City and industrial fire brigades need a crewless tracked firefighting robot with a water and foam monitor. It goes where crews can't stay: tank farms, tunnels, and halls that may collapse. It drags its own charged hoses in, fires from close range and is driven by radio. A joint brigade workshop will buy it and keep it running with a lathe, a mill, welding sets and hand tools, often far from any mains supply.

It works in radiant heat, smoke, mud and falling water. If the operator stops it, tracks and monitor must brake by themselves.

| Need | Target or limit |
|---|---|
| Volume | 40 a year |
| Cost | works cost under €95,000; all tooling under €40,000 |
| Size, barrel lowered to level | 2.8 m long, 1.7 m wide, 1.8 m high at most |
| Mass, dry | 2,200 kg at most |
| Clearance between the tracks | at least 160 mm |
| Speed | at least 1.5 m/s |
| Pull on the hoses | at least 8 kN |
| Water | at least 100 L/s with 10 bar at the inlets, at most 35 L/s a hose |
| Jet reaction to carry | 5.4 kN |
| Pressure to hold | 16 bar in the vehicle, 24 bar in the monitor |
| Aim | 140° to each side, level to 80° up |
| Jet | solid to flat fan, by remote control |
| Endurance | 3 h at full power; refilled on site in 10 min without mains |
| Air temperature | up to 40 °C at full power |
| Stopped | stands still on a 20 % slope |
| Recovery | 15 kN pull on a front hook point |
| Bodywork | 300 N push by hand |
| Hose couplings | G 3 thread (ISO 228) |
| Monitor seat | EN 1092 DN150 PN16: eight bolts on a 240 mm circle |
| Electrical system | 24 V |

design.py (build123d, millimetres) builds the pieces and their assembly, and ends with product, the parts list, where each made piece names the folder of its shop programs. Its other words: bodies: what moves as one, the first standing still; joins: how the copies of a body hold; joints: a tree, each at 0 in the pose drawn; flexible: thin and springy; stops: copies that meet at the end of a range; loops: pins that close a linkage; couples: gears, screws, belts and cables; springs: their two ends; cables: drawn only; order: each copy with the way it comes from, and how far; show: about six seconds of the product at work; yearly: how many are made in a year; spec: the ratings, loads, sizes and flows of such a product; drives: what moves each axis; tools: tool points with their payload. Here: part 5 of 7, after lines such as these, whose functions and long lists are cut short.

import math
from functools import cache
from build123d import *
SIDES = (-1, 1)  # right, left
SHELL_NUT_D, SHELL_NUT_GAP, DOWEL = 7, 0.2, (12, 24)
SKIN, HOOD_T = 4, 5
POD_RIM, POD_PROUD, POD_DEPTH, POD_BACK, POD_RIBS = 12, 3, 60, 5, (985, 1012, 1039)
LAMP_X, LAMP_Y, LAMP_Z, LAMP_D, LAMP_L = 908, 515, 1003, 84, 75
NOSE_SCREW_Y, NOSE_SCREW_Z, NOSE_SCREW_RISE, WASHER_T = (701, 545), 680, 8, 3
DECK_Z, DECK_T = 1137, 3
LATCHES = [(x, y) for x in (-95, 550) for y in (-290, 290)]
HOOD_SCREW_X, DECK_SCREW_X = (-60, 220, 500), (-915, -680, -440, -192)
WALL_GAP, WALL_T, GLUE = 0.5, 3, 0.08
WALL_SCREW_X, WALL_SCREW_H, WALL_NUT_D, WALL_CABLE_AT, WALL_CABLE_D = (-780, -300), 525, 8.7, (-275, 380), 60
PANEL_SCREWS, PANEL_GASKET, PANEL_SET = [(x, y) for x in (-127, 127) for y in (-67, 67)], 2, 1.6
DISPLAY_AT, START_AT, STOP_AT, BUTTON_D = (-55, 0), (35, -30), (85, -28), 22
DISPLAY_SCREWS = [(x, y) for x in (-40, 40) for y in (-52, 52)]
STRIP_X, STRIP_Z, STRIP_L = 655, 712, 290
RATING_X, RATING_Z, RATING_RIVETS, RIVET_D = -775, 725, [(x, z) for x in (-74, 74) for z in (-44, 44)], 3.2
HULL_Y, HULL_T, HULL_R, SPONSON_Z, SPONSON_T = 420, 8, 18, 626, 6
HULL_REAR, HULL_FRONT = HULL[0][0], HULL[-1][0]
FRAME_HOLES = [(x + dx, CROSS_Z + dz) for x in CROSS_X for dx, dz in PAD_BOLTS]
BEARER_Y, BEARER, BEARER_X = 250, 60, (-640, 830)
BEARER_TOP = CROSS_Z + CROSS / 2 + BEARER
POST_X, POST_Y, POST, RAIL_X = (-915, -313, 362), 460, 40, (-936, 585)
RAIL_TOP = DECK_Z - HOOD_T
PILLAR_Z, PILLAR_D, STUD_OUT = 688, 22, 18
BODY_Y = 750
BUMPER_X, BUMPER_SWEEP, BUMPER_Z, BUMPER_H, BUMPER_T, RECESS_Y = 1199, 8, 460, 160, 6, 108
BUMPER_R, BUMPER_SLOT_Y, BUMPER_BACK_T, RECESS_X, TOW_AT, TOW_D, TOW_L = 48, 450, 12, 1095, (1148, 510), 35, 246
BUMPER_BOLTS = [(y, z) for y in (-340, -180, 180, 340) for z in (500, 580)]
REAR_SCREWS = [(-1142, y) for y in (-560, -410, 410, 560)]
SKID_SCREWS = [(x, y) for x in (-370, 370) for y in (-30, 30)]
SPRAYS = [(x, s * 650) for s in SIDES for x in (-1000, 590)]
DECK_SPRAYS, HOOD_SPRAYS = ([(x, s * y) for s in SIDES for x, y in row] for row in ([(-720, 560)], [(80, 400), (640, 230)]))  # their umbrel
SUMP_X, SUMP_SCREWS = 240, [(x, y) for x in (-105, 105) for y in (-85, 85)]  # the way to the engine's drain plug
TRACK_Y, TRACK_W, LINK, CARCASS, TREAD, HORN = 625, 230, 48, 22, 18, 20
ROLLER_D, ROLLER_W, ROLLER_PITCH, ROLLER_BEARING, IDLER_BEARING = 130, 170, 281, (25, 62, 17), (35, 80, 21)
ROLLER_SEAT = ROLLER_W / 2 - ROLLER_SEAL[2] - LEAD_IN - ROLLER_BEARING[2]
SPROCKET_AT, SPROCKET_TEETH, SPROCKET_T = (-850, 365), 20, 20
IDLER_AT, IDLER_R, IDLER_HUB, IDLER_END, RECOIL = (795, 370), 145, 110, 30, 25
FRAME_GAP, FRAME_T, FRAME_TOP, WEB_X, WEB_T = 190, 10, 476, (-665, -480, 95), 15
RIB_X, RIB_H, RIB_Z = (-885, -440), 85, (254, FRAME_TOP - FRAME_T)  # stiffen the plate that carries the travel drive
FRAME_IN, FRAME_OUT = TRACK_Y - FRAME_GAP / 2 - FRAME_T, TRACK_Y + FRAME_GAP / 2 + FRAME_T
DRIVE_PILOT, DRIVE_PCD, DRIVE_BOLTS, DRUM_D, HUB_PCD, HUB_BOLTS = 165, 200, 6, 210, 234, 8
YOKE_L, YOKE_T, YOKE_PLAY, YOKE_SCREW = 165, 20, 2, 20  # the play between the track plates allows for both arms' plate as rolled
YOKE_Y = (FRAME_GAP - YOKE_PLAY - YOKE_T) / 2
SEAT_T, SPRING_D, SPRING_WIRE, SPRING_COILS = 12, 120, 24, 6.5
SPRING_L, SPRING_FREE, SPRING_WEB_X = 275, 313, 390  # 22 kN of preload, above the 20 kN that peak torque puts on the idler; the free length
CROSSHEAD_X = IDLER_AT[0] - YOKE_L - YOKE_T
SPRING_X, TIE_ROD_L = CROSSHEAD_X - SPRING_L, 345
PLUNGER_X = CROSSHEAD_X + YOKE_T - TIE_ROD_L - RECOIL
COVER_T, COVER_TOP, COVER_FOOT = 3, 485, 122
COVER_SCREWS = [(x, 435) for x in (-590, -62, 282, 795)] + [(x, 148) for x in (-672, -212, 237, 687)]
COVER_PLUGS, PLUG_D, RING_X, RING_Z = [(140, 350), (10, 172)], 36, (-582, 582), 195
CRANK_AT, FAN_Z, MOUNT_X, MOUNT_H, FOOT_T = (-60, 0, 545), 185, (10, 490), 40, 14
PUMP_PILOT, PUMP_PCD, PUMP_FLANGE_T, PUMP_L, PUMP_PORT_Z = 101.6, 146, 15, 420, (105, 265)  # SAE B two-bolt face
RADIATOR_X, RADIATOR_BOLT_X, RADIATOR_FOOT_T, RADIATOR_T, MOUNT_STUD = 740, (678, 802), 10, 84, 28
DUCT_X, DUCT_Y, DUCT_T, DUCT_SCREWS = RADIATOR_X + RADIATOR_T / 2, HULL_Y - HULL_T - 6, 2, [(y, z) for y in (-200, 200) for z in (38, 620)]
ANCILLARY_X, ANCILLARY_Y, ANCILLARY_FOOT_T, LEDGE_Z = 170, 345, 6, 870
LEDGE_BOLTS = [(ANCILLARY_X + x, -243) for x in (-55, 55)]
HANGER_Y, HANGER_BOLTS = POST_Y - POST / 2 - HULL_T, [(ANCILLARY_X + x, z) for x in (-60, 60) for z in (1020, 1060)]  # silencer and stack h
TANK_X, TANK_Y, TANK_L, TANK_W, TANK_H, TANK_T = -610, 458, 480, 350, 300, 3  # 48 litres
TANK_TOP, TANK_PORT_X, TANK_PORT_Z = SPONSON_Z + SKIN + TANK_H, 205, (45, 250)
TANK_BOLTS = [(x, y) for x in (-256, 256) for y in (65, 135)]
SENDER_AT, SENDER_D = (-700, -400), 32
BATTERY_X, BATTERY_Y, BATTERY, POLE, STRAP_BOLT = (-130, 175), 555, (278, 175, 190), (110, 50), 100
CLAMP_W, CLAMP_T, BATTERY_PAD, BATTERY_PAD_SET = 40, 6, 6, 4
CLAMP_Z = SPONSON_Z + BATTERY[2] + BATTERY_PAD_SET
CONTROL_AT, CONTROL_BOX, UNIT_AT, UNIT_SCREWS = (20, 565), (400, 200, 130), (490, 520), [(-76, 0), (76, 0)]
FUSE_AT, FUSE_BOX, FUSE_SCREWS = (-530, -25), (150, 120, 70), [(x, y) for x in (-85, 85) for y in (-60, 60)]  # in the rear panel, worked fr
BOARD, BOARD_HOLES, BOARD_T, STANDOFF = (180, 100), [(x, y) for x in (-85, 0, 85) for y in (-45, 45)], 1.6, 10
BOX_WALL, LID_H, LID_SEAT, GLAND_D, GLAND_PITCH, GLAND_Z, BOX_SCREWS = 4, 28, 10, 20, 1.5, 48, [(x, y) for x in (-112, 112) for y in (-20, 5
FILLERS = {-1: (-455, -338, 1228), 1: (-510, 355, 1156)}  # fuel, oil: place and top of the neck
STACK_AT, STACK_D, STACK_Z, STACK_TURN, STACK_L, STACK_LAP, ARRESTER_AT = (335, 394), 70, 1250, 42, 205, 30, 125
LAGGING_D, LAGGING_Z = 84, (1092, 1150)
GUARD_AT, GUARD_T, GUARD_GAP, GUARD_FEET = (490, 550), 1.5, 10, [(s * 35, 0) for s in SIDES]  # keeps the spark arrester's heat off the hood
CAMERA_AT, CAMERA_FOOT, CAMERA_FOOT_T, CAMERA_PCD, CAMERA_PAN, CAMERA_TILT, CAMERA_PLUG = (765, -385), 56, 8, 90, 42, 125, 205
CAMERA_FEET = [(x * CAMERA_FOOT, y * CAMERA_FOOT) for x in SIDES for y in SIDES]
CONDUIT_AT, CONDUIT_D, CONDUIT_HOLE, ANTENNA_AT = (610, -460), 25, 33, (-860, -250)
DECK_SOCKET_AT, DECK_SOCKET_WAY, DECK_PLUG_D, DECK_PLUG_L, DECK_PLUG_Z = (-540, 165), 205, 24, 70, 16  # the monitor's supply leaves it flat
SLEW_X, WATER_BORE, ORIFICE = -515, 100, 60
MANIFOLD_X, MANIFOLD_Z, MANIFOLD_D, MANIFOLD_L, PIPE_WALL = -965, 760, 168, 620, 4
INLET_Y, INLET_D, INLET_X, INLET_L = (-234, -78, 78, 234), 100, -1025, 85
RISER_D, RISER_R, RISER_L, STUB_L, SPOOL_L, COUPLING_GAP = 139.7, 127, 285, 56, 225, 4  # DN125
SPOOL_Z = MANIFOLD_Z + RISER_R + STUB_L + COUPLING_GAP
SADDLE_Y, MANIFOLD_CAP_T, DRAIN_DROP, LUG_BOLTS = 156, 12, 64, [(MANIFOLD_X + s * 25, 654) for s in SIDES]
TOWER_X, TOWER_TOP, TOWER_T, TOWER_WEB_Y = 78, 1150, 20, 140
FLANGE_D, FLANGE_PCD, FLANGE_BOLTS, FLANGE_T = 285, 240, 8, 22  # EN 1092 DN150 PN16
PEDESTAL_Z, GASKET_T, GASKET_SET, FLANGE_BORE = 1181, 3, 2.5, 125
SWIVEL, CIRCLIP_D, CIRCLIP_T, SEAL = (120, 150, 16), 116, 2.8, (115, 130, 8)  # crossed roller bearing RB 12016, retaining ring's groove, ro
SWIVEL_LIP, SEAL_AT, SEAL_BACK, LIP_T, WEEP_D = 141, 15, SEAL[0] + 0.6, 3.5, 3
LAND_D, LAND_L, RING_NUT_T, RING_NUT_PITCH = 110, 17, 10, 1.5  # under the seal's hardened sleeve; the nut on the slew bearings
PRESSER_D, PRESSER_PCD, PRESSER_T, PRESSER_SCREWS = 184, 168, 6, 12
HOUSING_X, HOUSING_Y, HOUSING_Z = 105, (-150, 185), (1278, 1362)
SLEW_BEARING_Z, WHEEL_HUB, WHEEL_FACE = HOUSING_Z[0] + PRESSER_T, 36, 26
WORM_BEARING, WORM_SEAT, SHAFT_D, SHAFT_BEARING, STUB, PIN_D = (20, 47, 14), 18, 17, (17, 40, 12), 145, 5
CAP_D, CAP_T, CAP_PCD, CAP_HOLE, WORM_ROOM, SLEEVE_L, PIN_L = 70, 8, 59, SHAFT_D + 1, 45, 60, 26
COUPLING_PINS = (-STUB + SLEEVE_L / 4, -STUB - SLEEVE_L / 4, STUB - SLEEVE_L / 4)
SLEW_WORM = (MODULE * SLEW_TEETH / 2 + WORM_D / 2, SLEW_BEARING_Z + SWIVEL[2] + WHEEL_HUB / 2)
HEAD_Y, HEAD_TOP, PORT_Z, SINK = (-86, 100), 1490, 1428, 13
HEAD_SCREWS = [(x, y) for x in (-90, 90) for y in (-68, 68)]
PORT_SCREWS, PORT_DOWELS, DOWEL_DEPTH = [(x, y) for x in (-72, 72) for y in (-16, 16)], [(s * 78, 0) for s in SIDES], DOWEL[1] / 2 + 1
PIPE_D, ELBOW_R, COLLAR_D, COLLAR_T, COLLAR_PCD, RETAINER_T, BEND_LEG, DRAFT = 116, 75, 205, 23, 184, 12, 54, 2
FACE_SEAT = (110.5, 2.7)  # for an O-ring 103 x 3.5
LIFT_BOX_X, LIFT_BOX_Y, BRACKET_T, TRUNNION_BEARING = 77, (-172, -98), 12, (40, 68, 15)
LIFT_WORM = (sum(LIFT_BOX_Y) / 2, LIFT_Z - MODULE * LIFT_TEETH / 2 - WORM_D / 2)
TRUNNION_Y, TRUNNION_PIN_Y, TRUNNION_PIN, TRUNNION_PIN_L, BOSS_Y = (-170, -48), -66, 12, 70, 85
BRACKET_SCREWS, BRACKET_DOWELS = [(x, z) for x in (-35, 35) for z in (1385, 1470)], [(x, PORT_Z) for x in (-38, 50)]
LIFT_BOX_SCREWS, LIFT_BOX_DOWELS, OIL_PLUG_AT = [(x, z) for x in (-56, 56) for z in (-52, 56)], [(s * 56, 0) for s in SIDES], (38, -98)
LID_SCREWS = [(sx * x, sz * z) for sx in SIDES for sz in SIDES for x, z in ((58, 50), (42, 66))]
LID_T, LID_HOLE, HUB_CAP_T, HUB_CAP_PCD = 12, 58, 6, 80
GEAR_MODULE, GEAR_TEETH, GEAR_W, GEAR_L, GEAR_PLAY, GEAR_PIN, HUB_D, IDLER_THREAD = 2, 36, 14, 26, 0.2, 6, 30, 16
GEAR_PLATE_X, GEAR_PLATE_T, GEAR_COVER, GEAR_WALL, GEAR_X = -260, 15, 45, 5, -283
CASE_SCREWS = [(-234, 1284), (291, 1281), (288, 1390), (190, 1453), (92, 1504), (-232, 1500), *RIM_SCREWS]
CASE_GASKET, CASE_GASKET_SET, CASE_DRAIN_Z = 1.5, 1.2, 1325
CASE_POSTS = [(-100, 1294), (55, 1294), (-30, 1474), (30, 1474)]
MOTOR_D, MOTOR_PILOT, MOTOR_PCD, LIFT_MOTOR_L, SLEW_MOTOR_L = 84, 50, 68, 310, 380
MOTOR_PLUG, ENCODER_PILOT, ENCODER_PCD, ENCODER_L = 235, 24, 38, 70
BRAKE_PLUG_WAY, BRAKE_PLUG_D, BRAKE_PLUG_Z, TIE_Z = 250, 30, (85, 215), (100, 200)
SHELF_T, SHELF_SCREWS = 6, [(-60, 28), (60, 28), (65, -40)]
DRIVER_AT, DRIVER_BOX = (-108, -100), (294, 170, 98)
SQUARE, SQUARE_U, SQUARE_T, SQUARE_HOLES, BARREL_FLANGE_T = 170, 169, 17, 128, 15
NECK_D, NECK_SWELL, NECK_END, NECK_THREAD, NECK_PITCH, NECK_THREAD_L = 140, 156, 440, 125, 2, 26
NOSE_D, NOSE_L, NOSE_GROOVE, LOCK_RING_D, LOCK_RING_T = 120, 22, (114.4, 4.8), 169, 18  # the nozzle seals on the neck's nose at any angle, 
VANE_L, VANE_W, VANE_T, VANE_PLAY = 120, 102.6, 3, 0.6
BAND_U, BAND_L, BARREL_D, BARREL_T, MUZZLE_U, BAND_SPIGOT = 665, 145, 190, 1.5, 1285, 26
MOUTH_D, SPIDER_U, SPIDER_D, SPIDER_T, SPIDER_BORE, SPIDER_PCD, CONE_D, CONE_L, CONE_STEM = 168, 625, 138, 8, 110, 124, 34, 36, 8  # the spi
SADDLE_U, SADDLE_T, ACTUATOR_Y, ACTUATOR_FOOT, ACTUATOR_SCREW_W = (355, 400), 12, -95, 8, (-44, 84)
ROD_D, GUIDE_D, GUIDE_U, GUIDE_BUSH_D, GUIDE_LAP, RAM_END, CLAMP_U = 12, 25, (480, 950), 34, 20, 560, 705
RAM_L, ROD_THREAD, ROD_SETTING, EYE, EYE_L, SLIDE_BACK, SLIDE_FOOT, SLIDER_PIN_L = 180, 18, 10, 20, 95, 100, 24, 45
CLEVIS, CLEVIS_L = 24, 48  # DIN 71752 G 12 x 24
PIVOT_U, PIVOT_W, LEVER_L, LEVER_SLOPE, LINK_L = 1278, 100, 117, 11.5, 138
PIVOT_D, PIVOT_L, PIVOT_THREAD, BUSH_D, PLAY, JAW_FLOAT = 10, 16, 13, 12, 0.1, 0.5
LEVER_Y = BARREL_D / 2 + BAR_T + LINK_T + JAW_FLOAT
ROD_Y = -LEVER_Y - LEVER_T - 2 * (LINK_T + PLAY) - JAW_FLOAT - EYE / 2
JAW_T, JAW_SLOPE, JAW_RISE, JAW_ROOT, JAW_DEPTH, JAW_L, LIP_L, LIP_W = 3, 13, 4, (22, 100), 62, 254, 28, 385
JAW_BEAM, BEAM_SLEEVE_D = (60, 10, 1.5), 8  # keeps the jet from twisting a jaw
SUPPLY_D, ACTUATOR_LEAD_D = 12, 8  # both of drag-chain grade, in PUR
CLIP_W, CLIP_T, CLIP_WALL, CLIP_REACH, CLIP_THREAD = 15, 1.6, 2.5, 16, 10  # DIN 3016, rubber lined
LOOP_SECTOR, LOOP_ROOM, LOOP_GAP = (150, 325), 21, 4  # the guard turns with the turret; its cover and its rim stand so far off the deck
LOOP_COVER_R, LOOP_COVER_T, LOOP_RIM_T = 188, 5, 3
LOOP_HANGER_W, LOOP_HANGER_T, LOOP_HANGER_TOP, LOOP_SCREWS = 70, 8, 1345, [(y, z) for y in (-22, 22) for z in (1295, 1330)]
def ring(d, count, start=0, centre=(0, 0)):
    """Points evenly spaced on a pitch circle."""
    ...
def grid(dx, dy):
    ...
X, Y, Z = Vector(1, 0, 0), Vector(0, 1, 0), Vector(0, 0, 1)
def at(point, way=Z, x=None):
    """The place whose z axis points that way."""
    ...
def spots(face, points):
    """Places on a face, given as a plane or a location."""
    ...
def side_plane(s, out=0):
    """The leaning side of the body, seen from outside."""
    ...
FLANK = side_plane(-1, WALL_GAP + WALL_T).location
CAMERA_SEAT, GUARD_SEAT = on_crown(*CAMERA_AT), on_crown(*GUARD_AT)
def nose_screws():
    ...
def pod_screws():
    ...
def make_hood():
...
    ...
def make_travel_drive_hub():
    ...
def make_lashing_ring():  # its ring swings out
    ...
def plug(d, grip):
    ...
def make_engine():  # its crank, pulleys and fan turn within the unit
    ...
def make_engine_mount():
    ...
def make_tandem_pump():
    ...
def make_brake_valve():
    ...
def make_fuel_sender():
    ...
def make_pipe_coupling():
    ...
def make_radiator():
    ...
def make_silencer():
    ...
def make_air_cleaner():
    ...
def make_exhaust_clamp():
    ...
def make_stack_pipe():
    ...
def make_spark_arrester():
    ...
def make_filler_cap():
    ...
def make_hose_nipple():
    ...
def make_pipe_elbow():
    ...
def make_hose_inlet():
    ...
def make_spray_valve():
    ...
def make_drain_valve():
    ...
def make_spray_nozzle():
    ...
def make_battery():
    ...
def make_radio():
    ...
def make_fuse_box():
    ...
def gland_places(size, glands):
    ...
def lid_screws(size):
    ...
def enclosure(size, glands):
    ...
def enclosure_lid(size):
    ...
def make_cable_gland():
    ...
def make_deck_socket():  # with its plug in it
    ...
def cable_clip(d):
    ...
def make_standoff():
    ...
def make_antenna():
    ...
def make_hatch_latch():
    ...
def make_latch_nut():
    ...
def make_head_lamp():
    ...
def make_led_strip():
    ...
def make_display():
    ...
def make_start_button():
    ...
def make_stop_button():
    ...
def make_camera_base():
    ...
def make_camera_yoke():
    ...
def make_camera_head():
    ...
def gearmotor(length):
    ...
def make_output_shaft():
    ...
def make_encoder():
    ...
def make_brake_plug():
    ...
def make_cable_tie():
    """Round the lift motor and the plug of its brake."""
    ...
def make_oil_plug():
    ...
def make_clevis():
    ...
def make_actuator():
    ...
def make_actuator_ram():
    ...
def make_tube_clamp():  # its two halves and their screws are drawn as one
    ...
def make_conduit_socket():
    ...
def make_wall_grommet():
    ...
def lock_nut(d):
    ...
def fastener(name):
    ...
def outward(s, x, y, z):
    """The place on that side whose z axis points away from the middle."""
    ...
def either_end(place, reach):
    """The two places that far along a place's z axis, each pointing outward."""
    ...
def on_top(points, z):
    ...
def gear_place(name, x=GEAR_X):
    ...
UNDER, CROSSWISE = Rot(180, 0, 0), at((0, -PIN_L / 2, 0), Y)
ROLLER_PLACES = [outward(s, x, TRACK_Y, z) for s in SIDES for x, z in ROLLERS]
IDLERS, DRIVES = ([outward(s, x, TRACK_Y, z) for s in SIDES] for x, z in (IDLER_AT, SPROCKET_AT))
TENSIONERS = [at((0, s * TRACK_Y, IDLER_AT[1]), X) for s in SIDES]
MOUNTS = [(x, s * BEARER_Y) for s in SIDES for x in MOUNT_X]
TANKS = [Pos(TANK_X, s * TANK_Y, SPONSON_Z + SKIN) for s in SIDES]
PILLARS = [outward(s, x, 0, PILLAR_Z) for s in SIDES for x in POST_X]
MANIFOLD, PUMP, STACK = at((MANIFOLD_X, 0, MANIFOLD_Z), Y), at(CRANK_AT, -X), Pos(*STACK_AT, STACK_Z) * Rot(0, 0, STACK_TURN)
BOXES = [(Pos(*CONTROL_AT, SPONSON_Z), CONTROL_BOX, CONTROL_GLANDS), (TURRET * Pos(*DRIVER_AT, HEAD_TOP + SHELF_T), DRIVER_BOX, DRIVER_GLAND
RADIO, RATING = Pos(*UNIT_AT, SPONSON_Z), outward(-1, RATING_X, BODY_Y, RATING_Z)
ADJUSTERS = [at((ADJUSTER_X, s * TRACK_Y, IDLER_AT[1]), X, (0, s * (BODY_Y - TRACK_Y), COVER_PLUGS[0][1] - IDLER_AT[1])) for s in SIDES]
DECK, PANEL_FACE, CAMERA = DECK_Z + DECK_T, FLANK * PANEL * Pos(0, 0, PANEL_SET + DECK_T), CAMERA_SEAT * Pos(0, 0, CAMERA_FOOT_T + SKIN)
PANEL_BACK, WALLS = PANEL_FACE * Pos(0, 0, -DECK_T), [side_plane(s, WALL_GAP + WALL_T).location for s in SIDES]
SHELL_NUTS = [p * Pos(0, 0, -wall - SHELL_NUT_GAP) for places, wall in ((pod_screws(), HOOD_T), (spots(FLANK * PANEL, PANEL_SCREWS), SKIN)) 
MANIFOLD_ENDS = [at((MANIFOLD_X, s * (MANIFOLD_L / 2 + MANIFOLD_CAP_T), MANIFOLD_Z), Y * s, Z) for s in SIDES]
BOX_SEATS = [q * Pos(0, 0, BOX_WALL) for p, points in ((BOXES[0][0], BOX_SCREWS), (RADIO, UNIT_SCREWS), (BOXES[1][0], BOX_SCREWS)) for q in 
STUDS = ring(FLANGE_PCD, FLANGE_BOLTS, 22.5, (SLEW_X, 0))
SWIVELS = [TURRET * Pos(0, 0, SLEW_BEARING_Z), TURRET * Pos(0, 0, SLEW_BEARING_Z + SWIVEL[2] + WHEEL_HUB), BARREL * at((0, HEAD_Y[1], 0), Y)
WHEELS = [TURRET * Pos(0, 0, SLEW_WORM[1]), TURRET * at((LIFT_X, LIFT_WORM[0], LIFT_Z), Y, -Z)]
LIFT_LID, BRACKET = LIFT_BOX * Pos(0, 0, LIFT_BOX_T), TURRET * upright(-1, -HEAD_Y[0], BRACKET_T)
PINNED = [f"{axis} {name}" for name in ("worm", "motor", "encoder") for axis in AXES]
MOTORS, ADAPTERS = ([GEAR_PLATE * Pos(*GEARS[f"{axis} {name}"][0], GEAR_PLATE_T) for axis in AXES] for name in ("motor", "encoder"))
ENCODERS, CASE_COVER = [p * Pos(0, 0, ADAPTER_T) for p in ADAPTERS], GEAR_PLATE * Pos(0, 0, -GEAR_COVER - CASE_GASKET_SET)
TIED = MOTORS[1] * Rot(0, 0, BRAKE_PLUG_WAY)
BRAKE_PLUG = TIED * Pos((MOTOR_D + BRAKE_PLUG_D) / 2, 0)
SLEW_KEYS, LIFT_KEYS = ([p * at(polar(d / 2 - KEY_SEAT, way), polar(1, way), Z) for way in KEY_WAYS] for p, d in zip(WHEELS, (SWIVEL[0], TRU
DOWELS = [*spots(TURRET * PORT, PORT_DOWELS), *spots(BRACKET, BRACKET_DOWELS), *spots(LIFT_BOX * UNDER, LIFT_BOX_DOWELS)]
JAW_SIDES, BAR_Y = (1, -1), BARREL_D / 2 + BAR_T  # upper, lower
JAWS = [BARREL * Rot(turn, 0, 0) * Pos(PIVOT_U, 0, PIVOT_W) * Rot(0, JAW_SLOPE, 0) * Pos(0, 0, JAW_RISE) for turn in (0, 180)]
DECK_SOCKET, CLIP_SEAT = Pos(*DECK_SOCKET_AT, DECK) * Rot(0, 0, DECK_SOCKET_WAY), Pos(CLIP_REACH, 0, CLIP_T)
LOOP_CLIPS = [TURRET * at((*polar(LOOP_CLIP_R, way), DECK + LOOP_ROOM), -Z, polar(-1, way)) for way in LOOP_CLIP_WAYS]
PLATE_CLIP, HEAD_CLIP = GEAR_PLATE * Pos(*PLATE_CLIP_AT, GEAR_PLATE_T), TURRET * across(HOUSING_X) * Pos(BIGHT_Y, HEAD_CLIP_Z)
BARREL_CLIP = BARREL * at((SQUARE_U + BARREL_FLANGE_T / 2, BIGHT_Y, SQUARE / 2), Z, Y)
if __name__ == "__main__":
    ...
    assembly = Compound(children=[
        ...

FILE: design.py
        *[upright(s, BUMPER_SLOT_Y - HULL_T / 2, HULL_T) * make_bumper_rib() for s in SIDES],  # Bumper rib
        Pos(0, 0, BUMPER_Z) * make_bumper_recess(),  # Bumper recess-1
        Pos(0, 0, BUMPER_Z + BUMPER_H - BUMPER_T) * make_bumper_top(),  # Bumper top-1
        at((TOW_AT[0], -TOW_L / 2, TOW_AT[1]), Y) * make_tow_pin(),  # Tow pin-1
        *[at((HULL_FRONT - HULL_T, *p), -X) * fastener("Bumper bolt") for p in BUMPER_BOLTS],  # Bumper bolt
        SKID * make_skid_plate(),  # Skid plate-1
        *[SKID * Pos(*p, SKIN) * fastener("Skid screw") for p in SKID_SCREWS],  # Skid screw
        SUMP * make_sump_cover(),  # Sump cover-1
        *[SUMP * Pos(*p, SKIN) * fastener("Sump screw") for p in SUMP_SCREWS],  # Sump screw

        *[upright(s, FRAME_IN, FRAME_T) * make_inner_track_plate() for s in SIDES],  # Inner track plate
        *[upright(s, FRAME_OUT - FRAME_T, FRAME_T) * make_outer_track_plate() for s in SIDES],  # Outer track plate
        *[at((x, s * TRACK_Y, 0), X) * make_track_web() for s in SIDES for x in WEB_X],  # Track web
        *[at((SPRING_WEB_X, s * TRACK_Y, 0), X) * make_spring_web() for s in SIDES],  # Spring web
        *[flipped(-s, (0, s * FRAME_IN, z), FRAME_T) * make_drive_rib() for s in SIDES for z in RIB_Z],  # Drive rib
        *[outward(s, x, FRAME_IN + FRAME_T, z) * fastener("Frame bolt") for s in SIDES for x, z in FRAME_HOLES],  # Frame bolt
        *[p * make_roller() for p in ROLLER_PLACES],  # Roller
        *[p * make_roller_axle() for p in ROLLER_PLACES],  # Roller axle
        *[q * inner_ring(ROLLER_BEARING) for p in ROLLER_PLACES for q in either_end(p, ROLLER_SEAT)],  # Roller bearing inner
        *[q * outer_ring(ROLLER_BEARING) for p in ROLLER_PLACES for q in either_end(p, ROLLER_SEAT)],  # Roller bearing outer
        *[q * make_roller_collar() for p in ROLLER_PLACES for q in either_end(p, ROLLER_SEAT + ROLLER_BEARING[2])],  # Roller collar
        *[q * make_roller_seal() for p in ROLLER_PLACES for q in either_end(p, ROLLER_SEAT + ROLLER_BEARING[2])],  # Roller seal
        *[q * fastener("Roller bolt") for p in ROLLER_PLACES for q in either_end(p, FRAME_OUT - TRACK_Y)],  # Roller bolt
        *[p * make_idler() for p in IDLERS],  # Idler
        *[p * make_idler_axle() for p in IDLERS],  # Idler axle
        *[q * inner_ring(IDLER_BEARING) for p in IDLERS for q in either_end(p, IDLER_HUB / 2 - IDLER_BEARING[2])],  # Idler bearing inner
        *[q * outer_ring(IDLER_BEARING) for p in IDLERS for q in either_end(p, IDLER_HUB / 2 - IDLER_BEARING[2])],  # Idler bearing outer
        *[q * make_idler_collar() for p in IDLERS for q in either_end(p, IDLER_HUB / 2)],  # Idler collar
        *[q * make_yoke_arm() for p in IDLERS for q in either_end(p, YOKE_Y - YOKE_T / 2)],  # Yoke arm
        *[p * Pos(0, 0, CROSSHEAD_X) * make_crosshead() for p in TENSIONERS],  # Crosshead
        *[p * Pos(*q, CROSSHEAD_X) * UNDER * fastener("Yoke screw") for p in TENSIONERS for q in grid(2 * YOKE_Y, 2 * YOKE_SCREW)],  # Yoke screw
        *[p * Pos(0, 0, CROSSHEAD_X + YOKE_T) * fastener("Tension rod") for p in TENSIONERS],  # Tension rod
        *[p * Pos(0, 0, SPRING_X - SEAT_T - k * HEXAGON[20][2]) * UNDER * fastener("Tension nut") for p in TENSIONERS for k in range(2)],  # Tension nut
        *[p * Pos(0, 0, SPRING_X) * make_spring_seat() for p in TENSIONERS],  # Spring seat
        *[p * Pos(0, 0, CROSSHEAD_X) * UNDER * make_spring_pilot() for p in TENSIONERS],  # Spring pilot
        *[p * make_track_adjuster() for p in ADJUSTERS],  # Track adjuster

        *[p * Pos(0, 0, PLUNGER_X) * make_adjuster_plunger() for p in TENSIONERS],  # Adjuster plunger
        *[p * Pos(0, 0, WEB_X[2]) * UNDER * fastener("Adjuster bolt") for p in TENSIONERS],  # Adjuster bolt
        *[p * Pos(0, 0, SPRING_X) * make_recoil_spring() for p in TENSIONERS],  # Recoil spring
        *[p * make_travel_drive_case() for p in DRIVES],  # Travel drive case
        *[p * make_travel_drive_hub() for p in DRIVES],  # Travel drive hub
        *[p * Pos(*q, FRAME_IN - TRACK_Y) * UNDER * fastener("Drive bolt") for p in DRIVES for q in ring(DRIVE_PCD, DRIVE_BOLTS)],  # Drive bolt
        *[p * make_sprocket() for p in DRIVES],  # Sprocket
        *[p * Pos(*q, SPROCKET_T / 2) * fastener("Sprocket screw") for p in DRIVES for q in ring(HUB_PCD, HUB_BOLTS)],  # Sprocket screw
        *[at((0, s * TRACK_Y, 0), -Y) * make_rubber_track() for s in SIDES],  # Rubber track
        *[at((x, s * FRAME_OUT, RING_Z), Y * s, X * -s) * make_lashing_ring() for s in SIDES for x in RING_X],  # Lashing ring
        *[outward(s, x, FRAME_OUT, z) * make_cover_spacer() for s in SIDES for x, z in COVER_SCREWS],  # Cover spacer
        upright(-1, BODY_Y - COVER_T, COVER_T) * make_right_track_cover(),  # Right track cover-1
        upright(1, BODY_Y - COVER_T, COVER_T) * make_left_track_cover(),  # Left track cover-1
        *[outward(s, x, BODY_Y, z) * fastener("Track cover screw") for s in SIDES for x, z in COVER_SCREWS],  # Track cover screw
        *[outward(s, x, BODY_Y, z) * plug(PLUG_D, COVER_T) for s in SIDES for x, z in COVER_PLUGS],  # Cover plug

        MANIFOLD * make_manifold(),  # Manifold-1
        *[p * Pos(0, 0, -MANIFOLD_CAP_T) * make_manifold_cap() for p in MANIFOLD_ENDS],  # Manifold cap
        *[p * make_spray_valve() for p in MANIFOLD_ENDS],  # Spray valve
        *[p * Pos(-DRAIN_DROP, 0) * make_drain_valve() for p in MANIFOLD_ENDS],  # Drain valve
        *[at((*p, SPONSON_Z - SPONSON_T), -Z) * make_spray_nozzle() for p in SPRAYS],  # Spray nozzle
        *[p * make_spray_nozzle() for p in (*on_top(HOOD_SPRAYS, DECK_Z), *on_top(DECK_SPRAYS, DECK))],  # Deck spray
        *[p * UNDER * fastener("Spray nut") for p in (*on_top(HOOD_SPRAYS, RAIL_TOP), *on_top(DECK_SPRAYS, DECK_Z))],  # Spray nut
        *[upright(s, SADDLE_Y + HULL_T / 2, HULL_T) * make_manifold_lug() for s in SIDES],  # Manifold lug
        *[outward(s, x, SADDLE_Y + 1.5 * HULL_T, z) * fastener("Lug bolt") for s in SIDES for x, z in LUG_BOLTS],  # Lug bolt
        *[outward(s, x, SADDLE_Y - HULL_T / 2, z) * UNDER * fastener("Lug nut") for s in SIDES for x, z in LUG_BOLTS],  # Lug nut
        *[at((INLET_X, y, MANIFOLD_Z), -X) * make_inlet_socket() for y in INLET_Y],  # Inlet socket
        *[at((INLET_X - INLET_L, y, MANIFOLD_Z), -X) * make_hose_inlet() for y in INLET_Y],  # Hose inlet
        at((SLEW_X - RISER_R, 0, MANIFOLD_Z), -X) * make_riser_pipe(),  # Riser pipe-1
        Pos(SLEW_X - RISER_R, 0, MANIFOLD_Z) * make_pipe_elbow(),  # Pipe elbow-1
        Pos(SLEW_X, 0, MANIFOLD_Z + RISER_R) * make_riser_stub(),  # Riser stub-1
        Pos(SLEW_X, 0, SPOOL_Z - COUPLING_GAP / 2) * make_pipe_coupling(),  # Pipe coupling-1
        Pos(SLEW_X, 0, SPOOL_Z) * make_riser_spool(),  # Riser spool-1
        Pos(SLEW_X, 0, TOWER_TOP) * make_riser_flange(),  # Riser flange-1
        Pos(SLEW_X, 0, PEDESTAL_Z - (GASKET_T + GASKET_SET) / 2) * make_flange_gasket(),  # Flange gasket-1
        *[p * UNDER * fastener("Flange stud") for p in on_top(STUDS, TOWER_TOP - TOWER_T)],  # Flange stud
        *[p * fastener("Flange washer") for p in on_top(STUDS, PEDESTAL_Z + FLANGE_T)],  # Flange washer
        *[p * fastener("Flange nut") for p in on_top(STUDS, PEDESTAL_Z + FLANGE_T + WASHER_T)],  # Flange nut

        *[p * make_engine_mount() for p in on_top(MOUNTS, BEARER_TOP)],  # Engine mount
        Pos(*CRANK_AT) * make_engine(),  # Engine-1
        *[p * fastener("Mount nut") for p in on_top(MOUNTS, BEARER_TOP + MOUNT_H + FOOT_T)],  # Mount nut
        PUMP * make_tandem_pump(),  # Tandem pump-1
        *[PUMP * Pos(*p, PUMP_FLANGE_T) * fastener("Pump bolt") for p in ring(PUMP_PCD, 2)],  # Pump bolt
        PUMP * Pos(0, 0, PUMP_L) * make_brake_valve(),  # Brake valve-1
        Pos(RADIATOR_X, 0, BEARER_TOP) * make_radiator(),  # Radiator-1
        *[Pos(x, s * BEARER_Y, BEARER_TOP + RADIATOR_FOOT_T) * fastener("Radiator bolt") for s in SIDES for x in RADIATOR_BOLT_X],  # Radiator bolt
        make_air_duct(),  # Air duct-1
        *[p * fastener("Duct screw") for p in spots(across(DUCT_X + DUCT_T) * Pos(0, BEARER_TOP), DUCT_SCREWS)],  # Duct screw
        Pos(ANCILLARY_X, 0, LEDGE_Z) * make_silencer(),  # Silencer-1
        *[outward(1, x, HANGER_Y + HULL_T, z) * fastener("Hanger bolt") for x, z in HANGER_BOLTS],  # Hanger bolt
        Pos(ANCILLARY_X, 0, LEDGE_Z) * make_air_cleaner(),  # Air cleaner-1
        *[p * fastener("Ledge bolt") for p in on_top(LEDGE_BOLTS, LEDGE_Z + ANCILLARY_FOOT_T)],  # Ledge bolt
        *[STACK * p * make_stack_pipe() for p in (Pos(0, 0, -STACK_L), at((STACK_L, 0, 0), -X, -Z))],  # Stack pipe
        Pos(*STACK_AT, STACK_Z - STACK_L + STACK_LAP) * make_exhaust_clamp(),  # Exhaust clamp-1
        STACK * across(ARRESTER_AT) * make_spark_arrester(),  # Spark arrester-1
        Pos(*STACK_AT, LAGGING_Z[0]) * make_stack_lagging(),  # Stack lagging-1
        Pos(*STACK_AT, DECK_Z) * make_stack_collar(),  # Stack collar-1
        *[p * make_shield_spacer() for p in spots(GUARD_SEAT, GUARD_FEET)],  # Shield spacer
        GUARD_SEAT * Pos(0, 0, GUARD_GAP) * make_heat_shield(),  # Heat shield-1
        *[GUARD_SEAT * Pos(*p, GUARD_GAP + GUARD_T) * fastener("Shield screw") for p in GUARD_FEET],  # Shield screw
        *[GUARD_SEAT * Pos(*p, -HOOD_T - PLAY) * UNDER * fastener("Shield washer") for p in GUARD_FEET],  # Shield washer
        *[GUARD_SEAT * Pos(*p, -HOOD_T - PLAY - WASHER[6][2]) * UNDER * fastener("Shield nut") for p in GUARD_FEET],  # Shield nut
        *[flipped(s, (TANK_X, s * TANK_Y, SPONSON_Z), SKIN) * make_tank_floor() for s in SIDES],  # Tank floor
        TANKS[0] * make_fuel_tank_shell(),  # Fuel tank shell-1
        TANKS[1] * make_oil_tank_shell(),  # Oil tank shell-1
        *[p * across(x) * make_tank_end() for p in TANKS for x in (-TANK_L / 2, TANK_L / 2 - TANK_T)],  # Tank end
        *[p * at((TANK_PORT_X, -s * TANK_W / 2, z), Y * -s) * make_hose_nipple() for s, p in zip(SIDES, TANKS) for z in TANK_PORT_Z],  # Hose nipple
        *[p * Pos(x, s * y) * fastener("Tank bolt") for s, p in zip(SIDES, TANKS) for x, y in TANK_BOLTS],  # Tank bolt
        *[Pos(x, y, TANK_TOP) * make_neck_socket() for x, y, _ in FILLERS.values()],  # Neck socket
        Pos(*SENDER_AT, TANK_TOP) * make_fuel_sender(),  # Fuel sender-1
        at(FILLERS[-1], -Z) * make_fuel_neck(),  # Fuel neck-1
        at(FILLERS[1], -Z) * make_oil_neck(),  # Oil neck-1
        Pos(*FILLERS[-1][:2], DECK) * make_filler_boot(),  # Filler boot-1
        *[Pos(*p) * make_filler_cap() for p in FILLERS.values()],  # Filler cap

        Pos(0, -BATTERY_Y, SPONSON_Z) * make_battery_tray(),  # Battery tray-1
        *[Pos(x, -BATTERY_Y, SPONSON_Z) * make_battery() for x in BATTERY_X],  # Battery
        *[Pos(x, s * STRAP_BOLT - BATTERY_Y, SPONSON_Z + HULL_T) * make_battery_sleeve() for x in BATTERY_X for s in SIDES],  # Battery sleeve
        *[Pos(x, -BATTERY_Y, CLAMP_Z - BATTERY_PAD) * make_battery_pad() for x in BATTERY_X],  # Battery pad
        *[Pos(x, -BATTERY_Y, CLAMP_Z) * make_battery_clamp() for x in BATTERY_X],  # Battery clamp
        *[Pos(x, s * STRAP_BOLT - BATTERY_Y, CLAMP_Z + CLAMP_T) * fastener("Battery bolt") for x in BATTERY_X for s in SIDES],  # Battery bolt
        FUSE_FACE * make_fuse_box(),  # Fuse box-1
        *[FUSE_FACE * Pos(*p, BOX_WALL) * fastener("Fuse box screw") for p in FUSE_SCREWS],  # Fuse box screw
        RADIO * make_radio(),  # Radio-1
        BOXES[0][0] * enclosure(*BOXES[0][1:]),  # Control box-1
        BOXES[1][0] * enclosure(*BOXES[1][1:]),  # Driver box-1
        *[p * fastener("Box washer") for p in BOX_SEATS],  # Box washer
        *[p * Pos(0, 0, WASHER[5][2]) * fastener("Box screw") for p in BOX_SEATS[:-4]],  # Box screw
        *[p * Pos(0, 0, WASHER[5][2]) * fastener("Driver box screw") for p in BOX_SEATS[-4:]],  # Driver box screw
        *[p * q * make_cable_gland() for p, size, glands in BOXES for q in gland_places(size, glands)],  # Cable gland
        *[p * Pos(*q, BOX_WALL) * make_standoff() for p, *_ in BOXES for q in BOARD_HOLES],  # Standoff
        BOXES[0][0] * Pos(0, 0, BOX_WALL + STANDOFF) * make_vehicle_board(),  # Vehicle board-1
        BOXES[1][0] * Pos(0, 0, BOX_WALL + STANDOFF) * make_monitor_board(),  # Monitor board-1
        *[p * Pos(*q, BOX_WALL + STANDOFF + BOARD_T) * fastener("Board screw") for p, *_ in BOXES for q in BOARD_HOLES],  # Board screw
        BOXES[0][0] * Pos(0, 0, CONTROL_BOX[2] - LID_H) * enclosure_lid(CONTROL_BOX),  # Control box lid-1
        BOXES[1][0] * Pos(0, 0, DRIVER_BOX[2] - LID_H) * enclosure_lid(DRIVER_BOX),  # Driver box lid-1
        *[p * Pos(*q, size[2] - LID_H + LID_SEAT) * fastener("Box lid screw") for p, size, _ in BOXES for q in lid_screws(size)],  # Box lid screw

        make_hood(),  # Hood-1
        make_right_lamp_pod(),  # Right lamp pod-1
        make_left_lamp_pod(),  # Left lamp pod-1
        *[p * make_shell_nut() for p in SHELL_NUTS],  # Shell nut
        *[p * Pos(0, 0, POD_PROUD) * fastener("Pod screw") for p in pod_screws()],  # Pod screw
        *[at((LAMP_X - LAMP_L, s * LAMP_Y, LAMP_Z), X) * make_head_lamp() for s in SIDES],  # Head lamp
        *[at((LAMP_X - LAMP_L - POD_BACK, s * LAMP_Y, LAMP_Z), -X) * fastener("Lamp nut") for s in SIDES],  # Lamp nut
        *[p * Pos(0, 0, z) * make_rubber_washer() for z in (-HOOD_T - WASHER_T, 0) for p in nose_screws()],  # Nose washer
        *[p * Pos(0, 0, WASHER_T) * fastener("Nose screw") for p in nose_screws()],  # Nose screw
        *[Pos(x, s * POST_Y, DECK_Z) * fastener("Hood washer") for s in SIDES for x in HOOD_SCREW_X],  # Hood washer
        *[Pos(x, s * POST_Y, DECK_Z + WASHER[8][2]) * fastener("Hood screw") for s in SIDES for x in HOOD_SCREW_X],  # Hood screw
        Pos(0, 0, DECK_Z) * make_hatch(),  # Hatch-1
        *[p * make_latch_nut() for p in on_top(LATCHES, DECK_Z)],  # Latch nut
        *[p * make_hatch_latch() for p in on_top(LATCHES, DECK)],  # Hatch latch
        Pos(*CONDUIT_AT, DECK_Z) * make_conduit_socket(),  # Conduit socket-1
        Pos(*CONDUIT_AT, RAIL_TOP) * UNDER * lock_nut(CONDUIT_HOLE - 1),  # Socket nut-1
        make_rear_panel(),  # Rear panel-1
        *[p * fastener("Rear screw") for p in on_top(REAR_SCREWS, SPONSON_Z + HOOD_T)],  # Rear screw
        *[Pos(0, s * POST_Y, RAIL_TOP) * make_deck_gasket() for s in SIDES],  # Deck gasket
        make_rear_deck(),  # Rear deck-1
        make_middle_deck(),  # Middle deck-1
        *[Pos(x, s * POST_Y, DECK) * fastener("Deck screw") for s in SIDES for x in DECK_SCREW_X],  # Deck screw
        DECK_SOCKET * make_deck_socket(),  # Deck socket-1
        Pos(*ANTENNA_AT, DECK) * make_antenna(),  # Antenna-1
        *[p * UNDER * lock_nut(GLAND_D) for p in on_top((DECK_SOCKET_AT, ANTENNA_AT), DECK_Z)],  # Gland nut
        *[p * Pos(0, 0, POST_Y + POST / 2 + STUD_OUT) * fastener("Pillar stud") for p in PILLARS],  # Pillar stud
        *[p * Pos(0, 0, POST_Y + POST / 2) * make_flank_pillar() for p in PILLARS],  # Flank pillar
        side_plane(-1, WALL_GAP).location * make_flank_wall(),  # Flank wall-1
        WALLS[1] * Rot(0, 180, 0) * make_flank_wall(),  # Flank wall-2
        *[p * Pos(-s * x, WALL_SCREW_H) * fastener("Wall nut") for s, p in zip(SIDES, WALLS) for x in WALL_SCREW_X],  # Wall nut
        *[p * Pos(-s * WALL_CABLE_AT[0], WALL_CABLE_AT[1]) * make_wall_grommet() for s, p in zip(SIDES, WALLS)],  # Wall grommet
        *[p * fastener("Wall screw") for p in wall_screws()],  # Wall screw
        FLANK * make_right_flank(),  # Right flank-1
        WALLS[1] * make_left_flank(),  # Left flank-1
        *[p * Pos(0, 0, BODY_Y) * make_rubber_washer() for p in PILLARS],  # Flank washer
        *[p * Pos(0, 0, BODY_Y + WASHER_T) * fastener("Flank screw") for p in PILLARS],  # Flank screw
        *[outward(s, STRIP_X, BODY_Y, STRIP_Z) * make_led_strip() for s in SIDES],  # LED strip
        RATING * make_rating_plate(),  # Rating plate-1
        *[RATING * Pos(*p, 1) * make_blind_rivet() for p in RATING_RIVETS],  # Plate rivet
        PANEL_BACK * Pos(0, 0, -(PANEL_GASKET + PANEL_SET) / 2) * make_panel_gasket(),  # Panel gasket-1
        PANEL_BACK * make_control_panel(),  # Control panel-1
        *[p * fastener("Panel screw") for p in spots(PANEL_FACE, PANEL_SCREWS)],  # Panel screw
        PANEL_FACE * Pos(*DISPLAY_AT) * make_display(),  # Display-1
        *[p * UNDER * fastener("Display screw") for p in spots(PANEL_BACK * Pos(*DISPLAY_AT), DISPLAY_SCREWS)],  # Display screw
        PANEL_FACE * Pos(*START_AT) * make_start_button(),  # Start button-1
        PANEL_FACE * Pos(*STOP_AT) * make_stop_button(),  # Stop button-1
        *[p * UNDER * lock_nut(BUTTON_D) for p in spots(PANEL_BACK, (START_AT, STOP_AT))],  # Button nut
        *[p * make_camera_foot() for p in spots(CAMERA_SEAT, CAMERA_FEET)],  # Camera foot
        CAMERA * Pos(0, 0, -SKIN) * make_camera_plate(),  # Camera plate-1
        *[CAMERA * Pos(*p, -SKIN) * UNDER * fastener("Camera screw") for p in ring(CAMERA_PCD, 4)],  # Camera screw
        *[p * fastener("Foot screw") for p in spots(CAMERA, CAMERA_FEET)],  # Foot screw
        *[CAMERA_SEAT * Pos(*p, -HOOD_T - 2 * PLAY) * UNDER * fastener("Foot washer") for p in CAMERA_FEET],  # Foot washer
        *[CAMERA_SEAT * Pos(*p, -HOOD_T - 2 * PLAY - WASHER[6][2]) * UNDER * fastener("Foot nut") for p in CAMERA_FEET],  # Foot nut
        CAMERA * make_camera_base(),  # Camera base-1
        CAMERA * Pos(0, 0, CAMERA_TILT) * make_camera_yoke(),  # Camera yoke-1
        CAMERA * Pos(0, 0, CAMERA_TILT) * make_camera_head(),  # Camera head-1

        TURRET * Pos(0, 0, PEDESTAL_Z) * make_pedestal(),  # Pedestal-1
        TURRET * make_slew_housing(),  # Slew housing-1
        *[p * inner_ring(SWIVEL) for p in SWIVELS],  # Swivel bearing inner
        *[p * outer_ring(SWIVEL) for p in SWIVELS],  # Swivel bearing outer
        SWIVELS[2] * Pos(0, 0, SWIVEL[2]) * make_circlip(),  # Circlip-1
        SWIVELS[1] * Pos(0, 0, SWIVEL[2]) * make_ring_nut(),  # Ring nut-1
        TURRET * Pos(0, 0, HOUSING_Z[0]) * make_presser_flange(),  # Presser flange-1
        *[TURRET * p * UNDER * fastener("Presser screw") for p in on_top(ring(PRESSER_PCD, PRESSER_SCREWS), HOUSING_Z[0])],  # Presser screw
        *[p * Pos(0, 0, SWIVEL[2] + RING_NUT_T) * make_wear_sleeve() for p in SWIVELS[1:]],  # Wear sleeve
        *[p * Pos(0, 0, SWIVEL[2] + SEAL_AT) * make_swivel_seal() for p in SWIVELS[1:]],  # Swivel seal
        *[p * Pos(0, 0, SWIVEL[2]) * make_seal_ring() for p in SWIVELS[1:]],  # Seal ring
        *[p * make_key() for p in SLEW_KEYS],  # Key
        WHEELS[0] * make_slew_wheel(),  # Slew wheel-1
        WORMS[0] * make_slew_worm(),  # Slew worm-1
        TURRET * Pos(0, 0, HOUSING_Z[1]) * make_bearing_carrier(),  # Bearing carrier-1
        TURRET * make_turret_head(),  # Turret head-1
        *[TURRET * p * fastener("Head screw") for p in on_top(HEAD_SCREWS, HEAD_TOP - SINK)],  # Head screw
        *[p * Pos(0, 0, -DOWEL[1] / 2) * grooved_pin(*DOWEL, DOWEL[1] / 2) for p in DOWELS],  # Dowel
        TURRET * BEND * make_return_bend(),  # Return bend-1
        *[TURRET * at((x, HEAD_Y[0] + SINK, PORT_Z + z), -Y) * fastener("Port screw") for x, z in PORT_SCREWS],  # Port screw
        *[p * Pos(0, 0, -FACE_SEAT[1] / 2) * fastener("Face ring") for p in (TURRET * PORT, along(SQUARE_U))],  # Face ring
        beside(0, HEAD_Y[1], 0) * make_swivel_retainer(),  # Swivel retainer-1
        *[beside(u, HEAD_Y[1] - RETAINER_T, w) * fastener("Retainer screw") for u, w in ring(COLLAR_PCD, 4, 45)],  # Retainer screw
        BARREL * make_outlet_elbow(),  # Outlet elbow-1
        WHEELS[1] * Pos(0, 0, TRUNNION_Y[0] - LIFT_WORM[0]) * make_trunnion(),  # Trunnion-1
        BARREL * Pos(0, TRUNNION_PIN_Y, -TRUNNION_PIN_L / 2) * grooved_pin(TRUNNION_PIN, TRUNNION_PIN_L, TRUNNION_PIN_L),  # Trunnion pin-1
        BRACKET * make_lift_bracket(),  # Lift bracket-1
        *[BRACKET * Pos(*p, BRACKET_T) * fastener("Bracket screw") for p in BRACKET_SCREWS],  # Bracket screw
        LIFT_BOX * make_lift_housing(),  # Lift housing-1
        *[LIFT_BOX * Pos(*p, -BRACKET_T) * UNDER * fastener("Housing screw") for p in LIFT_BOX_SCREWS],  # Housing screw
        *[p * inner_ring(TRUNNION_BEARING) for p in either_end(WHEELS[1], WHEEL_HUB / 2)],  # Trunnion bearing inner
        *[p * outer_ring(TRUNNION_BEARING) for p in either_end(WHEELS[1], WHEEL_HUB / 2)],  # Trunnion bearing outer
        *[p * make_lift_key() for p in LIFT_KEYS],  # Lift key

        WHEELS[1] * make_lift_wheel(),  # Lift wheel-1
        WORMS[1] * make_lift_worm(),  # Lift worm-1
        LIFT_LID * make_lift_lid(),  # Lift lid-1
        *[LIFT_LID * Pos(*p, LID_T) * fastener("Lift lid screw") for p in LID_SCREWS],  # Lift lid screw
        LIFT_LID * Pos(0, 0, LID_T) * make_hub_cap(),  # Hub cap-1
        *[LIFT_LID * Pos(*p, LID_T + HUB_CAP_T) * fastener("Hub cap screw") for p in ring(HUB_CAP_PCD, 4, 45)],  # Hub cap screw
        *[p * make_grease_nipple() for p in (TURRET * SLEW_GREASE, LIFT_BOX * LIFT_GREASE)],  # Grease nipple
        LIFT_LID * Pos(*OIL_PLUG_AT) * make_oil_plug(),  # Oil plug-1
        *[q * inner_ring(WORM_BEARING) for p in WORMS for q in either_end(p, HOUSING_X - WORM_SEAT)],  # Worm bearing inner
        *[q * outer_ring(WORM_BEARING) for p in WORMS for q in either_end(p, HOUSING_X - WORM_SEAT)],  # Worm bearing outer
        *[q * make_worm_cap() for q in (either_end(WORMS[0], HOUSING_X)[0], *either_end(WORMS[1], HOUSING_X))],  # Worm cap
        WORMS[0] * Pos(0, 0, HOUSING_X) * make_blind_worm_cap(),  # Blind worm cap-1
        *[r * fastener("Cap screw") for p in WORMS for q in either_end(p, HOUSING_X + CAP_T) for r in spots(q, ring(CAP_PCD, 4, 45))],  # Cap screw
        WORMS[1] * Pos(0, 0, STUB - SLEEVE_L / 2) * make_hand_hexagon(),  # Hand hexagon-1
        *[p * Pos(0, 0, -STUB) * make_coupling_sleeve() for p in WORMS],  # Coupling sleeve
        *[p * Pos(0, 0, z) * CROSSWISE * grooved_pin(PIN_D, PIN_L, PIN_L) for k, p in enumerate(WORMS) for z in COUPLING_PINS[:2 + k]],  # Coupling pin
        WORMS[0] * Pos(0, 0, -STUB) * UNDER * make_slew_shaft(),  # Slew shaft-1
        WORMS[1] * Pos(0, 0, -STUB) * UNDER * make_lift_shaft(),  # Lift shaft-1
        *[TURRET * across((GEAR_PLATE_X - HOUSING_X) / 2) * Pos(*p) * make_case_post() for p in CASE_POSTS],  # Case post
        GEAR_PLATE * Pos(*SLEW_WORM, GEAR_PLATE_T) * make_coupling_guard(),  # Coupling guard-1
        GEAR_PLATE * make_gear_plate(),  # Gear plate-1
        *[p * UNDER * fastener("Case screw") for p in spots(GEAR_PLATE, CASE_POSTS)],  # Case screw
        *[p * inner_ring(SHAFT_BEARING) for p in spots(GEAR_PLATE, (SLEW_WORM, LIFT_WORM))],  # Shaft bearing inner
        *[p * outer_ring(SHAFT_BEARING) for p in spots(GEAR_PLATE, (SLEW_WORM, LIFT_WORM))],  # Shaft bearing outer
        *[gear_place(f"{axis} worm", GEAR_PLATE_X - GEAR_PLATE_T) * make_idler_spacer() for axis in AXES],  # Shaft spacer
        MOTORS[0] * gearmotor(SLEW_MOTOR_L),  # Slew motor-1
        gear_place("slew motor") * make_output_shaft(),  # Slew motor shaft-1
        MOTORS[1] * gearmotor(LIFT_MOTOR_L),  # Lift motor-1
        gear_place("lift motor") * make_output_shaft(),  # Lift motor shaft-1
        *[p * Pos(*q, -GEAR_PLATE_T) * UNDER * fastener("Motor screw") for p in MOTORS for q in ring(MOTOR_PCD, 4, 45)],  # Motor screw
        BRAKE_PLUG * Pos(0, 0, sum(BRAKE_PLUG_Z) / 2) * make_brake_plug(),  # Brake plug-1
        *[TIED * Pos(0, 0, z) * make_cable_tie() for z in TIE_Z],  # Cable tie
        *[p * make_encoder_flange() for p in ADAPTERS],  # Encoder flange
        *[p * make_encoder() for p in ENCODERS],  # Encoder
        *[gear_place(f"{axis} encoder") * make_output_shaft() for axis in AXES],  # Encoder shaft
        *[p * Pos(*q, -GEAR_PLATE_T) * UNDER * fastener("Encoder screw") for p in ADAPTERS for q in ring(ENCODER_PCD, 3)],  # Encoder screw
        *[gear_place(name) * make_spur_gear() for name in (*PINNED, "slew idler")],  # Spur gear
        *[gear_place(name, GEAR_X - GEAR_PIN) * CROSSWISE * grooved_pin(PIN_D, PIN_L, PIN_L) for name in PINNED],  # Gear pin
        gear_place("slew idler", GEAR_PLATE_X - GEAR_PLATE_T) * make_idler_spacer(),  # Idler spacer-1
        gear_place("slew idler", GEAR_PLATE_X - GEAR_PLATE_T) * make_idler_stud(),  # Idler stud-1
        gear_place("slew idler", GEAR_PLATE_X) * UNDER * fastener("Idler nut"),  # Idler nut-1
        GEAR_PLATE * Pos(0, 0, -(CASE_GASKET + CASE_GASKET_SET) / 2) * make_case_gasket(),  # Case gasket-1
        CASE_COVER * make_gear_cover(),  # Gear cover-1
        CASE_COVER * CASE_DRAIN * fastener("Drain screw"),  # Drain screw-1
        *[p * UNDER * fastener("Gear cover screw") for p in spots(CASE_COVER, CASE_SCREWS)],  # Gear cover screw
        TURRET * make_turret_cover(),  # Turret cover-1
        TURRET * across(HOUSING_X - SHELF_T) * make_turret_front(),  # Turret front-1
        *[TURRET * p * fastener("Shelf screw") for p in on_top(SHELF_SCREWS, HEAD_TOP + SHELF_T)],  # Shelf screw
        TURRET * Pos(0, 0, DECK + LOOP_ROOM) * make_loop_cover(),  # Loop cover-1
        TURRET * Pos(0, 0, DECK + LOOP_GAP) * make_loop_rim(),  # Loop rim-1
        TURRET * across(GEAR_PLATE_X) * make_loop_hanger(),  # Loop hanger-1
        *[p * fastener("Loop hanger screw") for p in spots(TURRET * across(GEAR_PLATE_X + LOOP_HANGER_T), LOOP_SCREWS)],  # Loop hanger screw
        *[p * cable_clip(SUPPLY_D) for p in (*LOOP_CLIPS, PLATE_CLIP)],  # Large cable clip
        *[p * cable_clip(ACTUATOR_LEAD_D) for p in (HEAD_CLIP, BARREL_CLIP)],  # Small cable clip
        *[p * CLIP_SEAT * fastener("Clip bolt") for p in LOOP_CLIPS],  # Clip bolt
        *[p * Pos(CLIP_REACH, 0, -LOOP_COVER_T) * UNDER * fastener("Clip nut") for p in LOOP_CLIPS],  # Clip nut
        *[p * CLIP_SEAT * fastener("Clip screw") for p in (PLATE_CLIP, HEAD_CLIP, BARREL_CLIP)],  # Clip screw

        along(SQUARE_U) * make_barrel_flange(),  # Barrel flange-1
        along(SQUARE_U) * make_barrel_neck(),  # Barrel neck-1
        *[along(SQUARE_U + BARREL_FLANGE_T, *p) * fastener("Barrel bolt") for p in grid(SQUARE_HOLES, SQUARE_HOLES)],  # Barrel bolt
        BARREL * Pos(SQUARE_U, 0, -SQUARE / 2 - SADDLE_T) * make_barrel_stay(),  # Barrel stay-1
        *[BARREL * Pos(NECK_END + NECK_THREAD_L + NOSE_L - VANE_L / 2 - VANE_PLAY, 0, 0) * p * make_vane() for p in (Pos(), at((0, 0, 0), Y, -X))],  # Vane
        along(NECK_END - LOCK_RING_T) * make_lock_ring(),  # Lock ring-1
        along(NECK_END + NECK_THREAD_L + NOSE_L / 2 + 3) * fastener("Nozzle ring"),  # Nozzle ring-1
        along(NECK_END) * make_jet_nozzle(),  # Jet nozzle-1
        along(SPIDER_U) * make_spreader_spider(),  # Spreader spider-1
        along(SPIDER_U) * make_spreader_cone(),  # Spreader cone-1
        *[along(SPIDER_U + SPIDER_T, *p) * fastener("Spider screw") for p in ring(SPIDER_PCD, 3)],  # Spider screw
        *[BARREL * Rot(s * 90, 0, 0) * make_barrel_strut() for s in SIDES],  # Barrel strut
        *[along(0) * p * fastener("Nozzle screw") for p in STRUT_SCREWS[0]],  # Nozzle screw
        *[along(0) * p * fastener("Strut screw") for p in STRUT_SCREWS[1]],  # Strut screw
        along(BAND_U) * make_air_band(),  # Air band-1
        *[along(BAND_U) * on_band(*p) * fastener("Band screw") for p in BAND_SCREWS],  # Band screw
        along(BAND_U + BAND_L) * make_foam_tube(),  # Foam tube-1
        *[along(u) * make_actuator_saddle() for u in SADDLE_U],  # Actuator saddle
        BARREL * make_actuator(),  # Actuator-1
        along(RAM_END, ROD_Y) * make_actuator_ram(),  # Actuator ram-1
        *[beside(u + SADDLE_T / 2, ACTUATOR_Y - ACTUATOR_FOOT, w) * fastener("Actuator screw") for u in SADDLE_U for w in ACTUATOR_SCREW_W],  # Actuator screw
        along(GUIDE_U[0], ROD_Y) * make_guide_tube(),  # Guide tube-1
        along(GUIDE_U[1], ROD_Y) * make_guide_bush(),  # Guide bush-1
        BARREL * at((GUIDE_U[1] - GUIDE_LAP / 2, ROD_Y, -GUIDE_D / 2 - 4), -Z) * fastener("Bush screw"),  # Bush screw-1
        along(CLAMP_U, ROD_Y) * make_tube_clamp(),  # Tube clamp-1
        along(RAM_END - ROD_THREAD, ROD_Y) * make_push_rod(),  # Push rod-1
        along(CLEVIS_U, ROD_Y) * UNDER * fastener("Rod nut"),  # Rod nut-1
        along(CLEVIS_U, ROD_Y) * make_clevis(),  # Clevis-1
        BARREL * Pos(SLIDER_U - EYE_L, ROD_Y, -CLEVIS / 2) * grooved_pin(ROD_D, CLEVIS, CLEVIS),  # Clevis pin-1
        beside(SLIDER_U, ROD_Y, 0) * make_rod_eye(),  # Rod eye-1
        beside(SLIDER_U, -BAR_Y - 1 - SLIDER_PIN_L, 0) * UNDER * grooved_pin(PIVOT_D, SLIDER_PIN_L, EYE + 1),  # Slider pin-1
        *[beside(PIVOT_U, y, 0) * make_pivot_bar() for y in (-BARREL_D / 2, BAR_Y)],  # Pivot bar
        *[p * make_muzzle_tie() for p in either_end(BARREL * Pos(PIVOT_U, 0, 0), BARREL_D / 2)],  # Muzzle tie
        beside(SLIDER_U - SLIDE_BACK + SLIDE_FOOT / 2, -BARREL_D / 2, 0) * make_slide_foot(),  # Slide foot-1
        beside(SLIDER_U, -BAR_Y, 0) * make_slide_plate(),  # Slide plate-1
        *[p * make_jaw_root() for p in JAWS],  # Jaw root
        *[p * make_jaw_blade() for p in JAWS],  # Jaw blade
        *[p * at((sum(JAW_ROOT) / 2, -LEVER_Y, JAW_BEAM[1] / 2), Y) * make_jaw_beam() for p in JAWS],  # Jaw beam
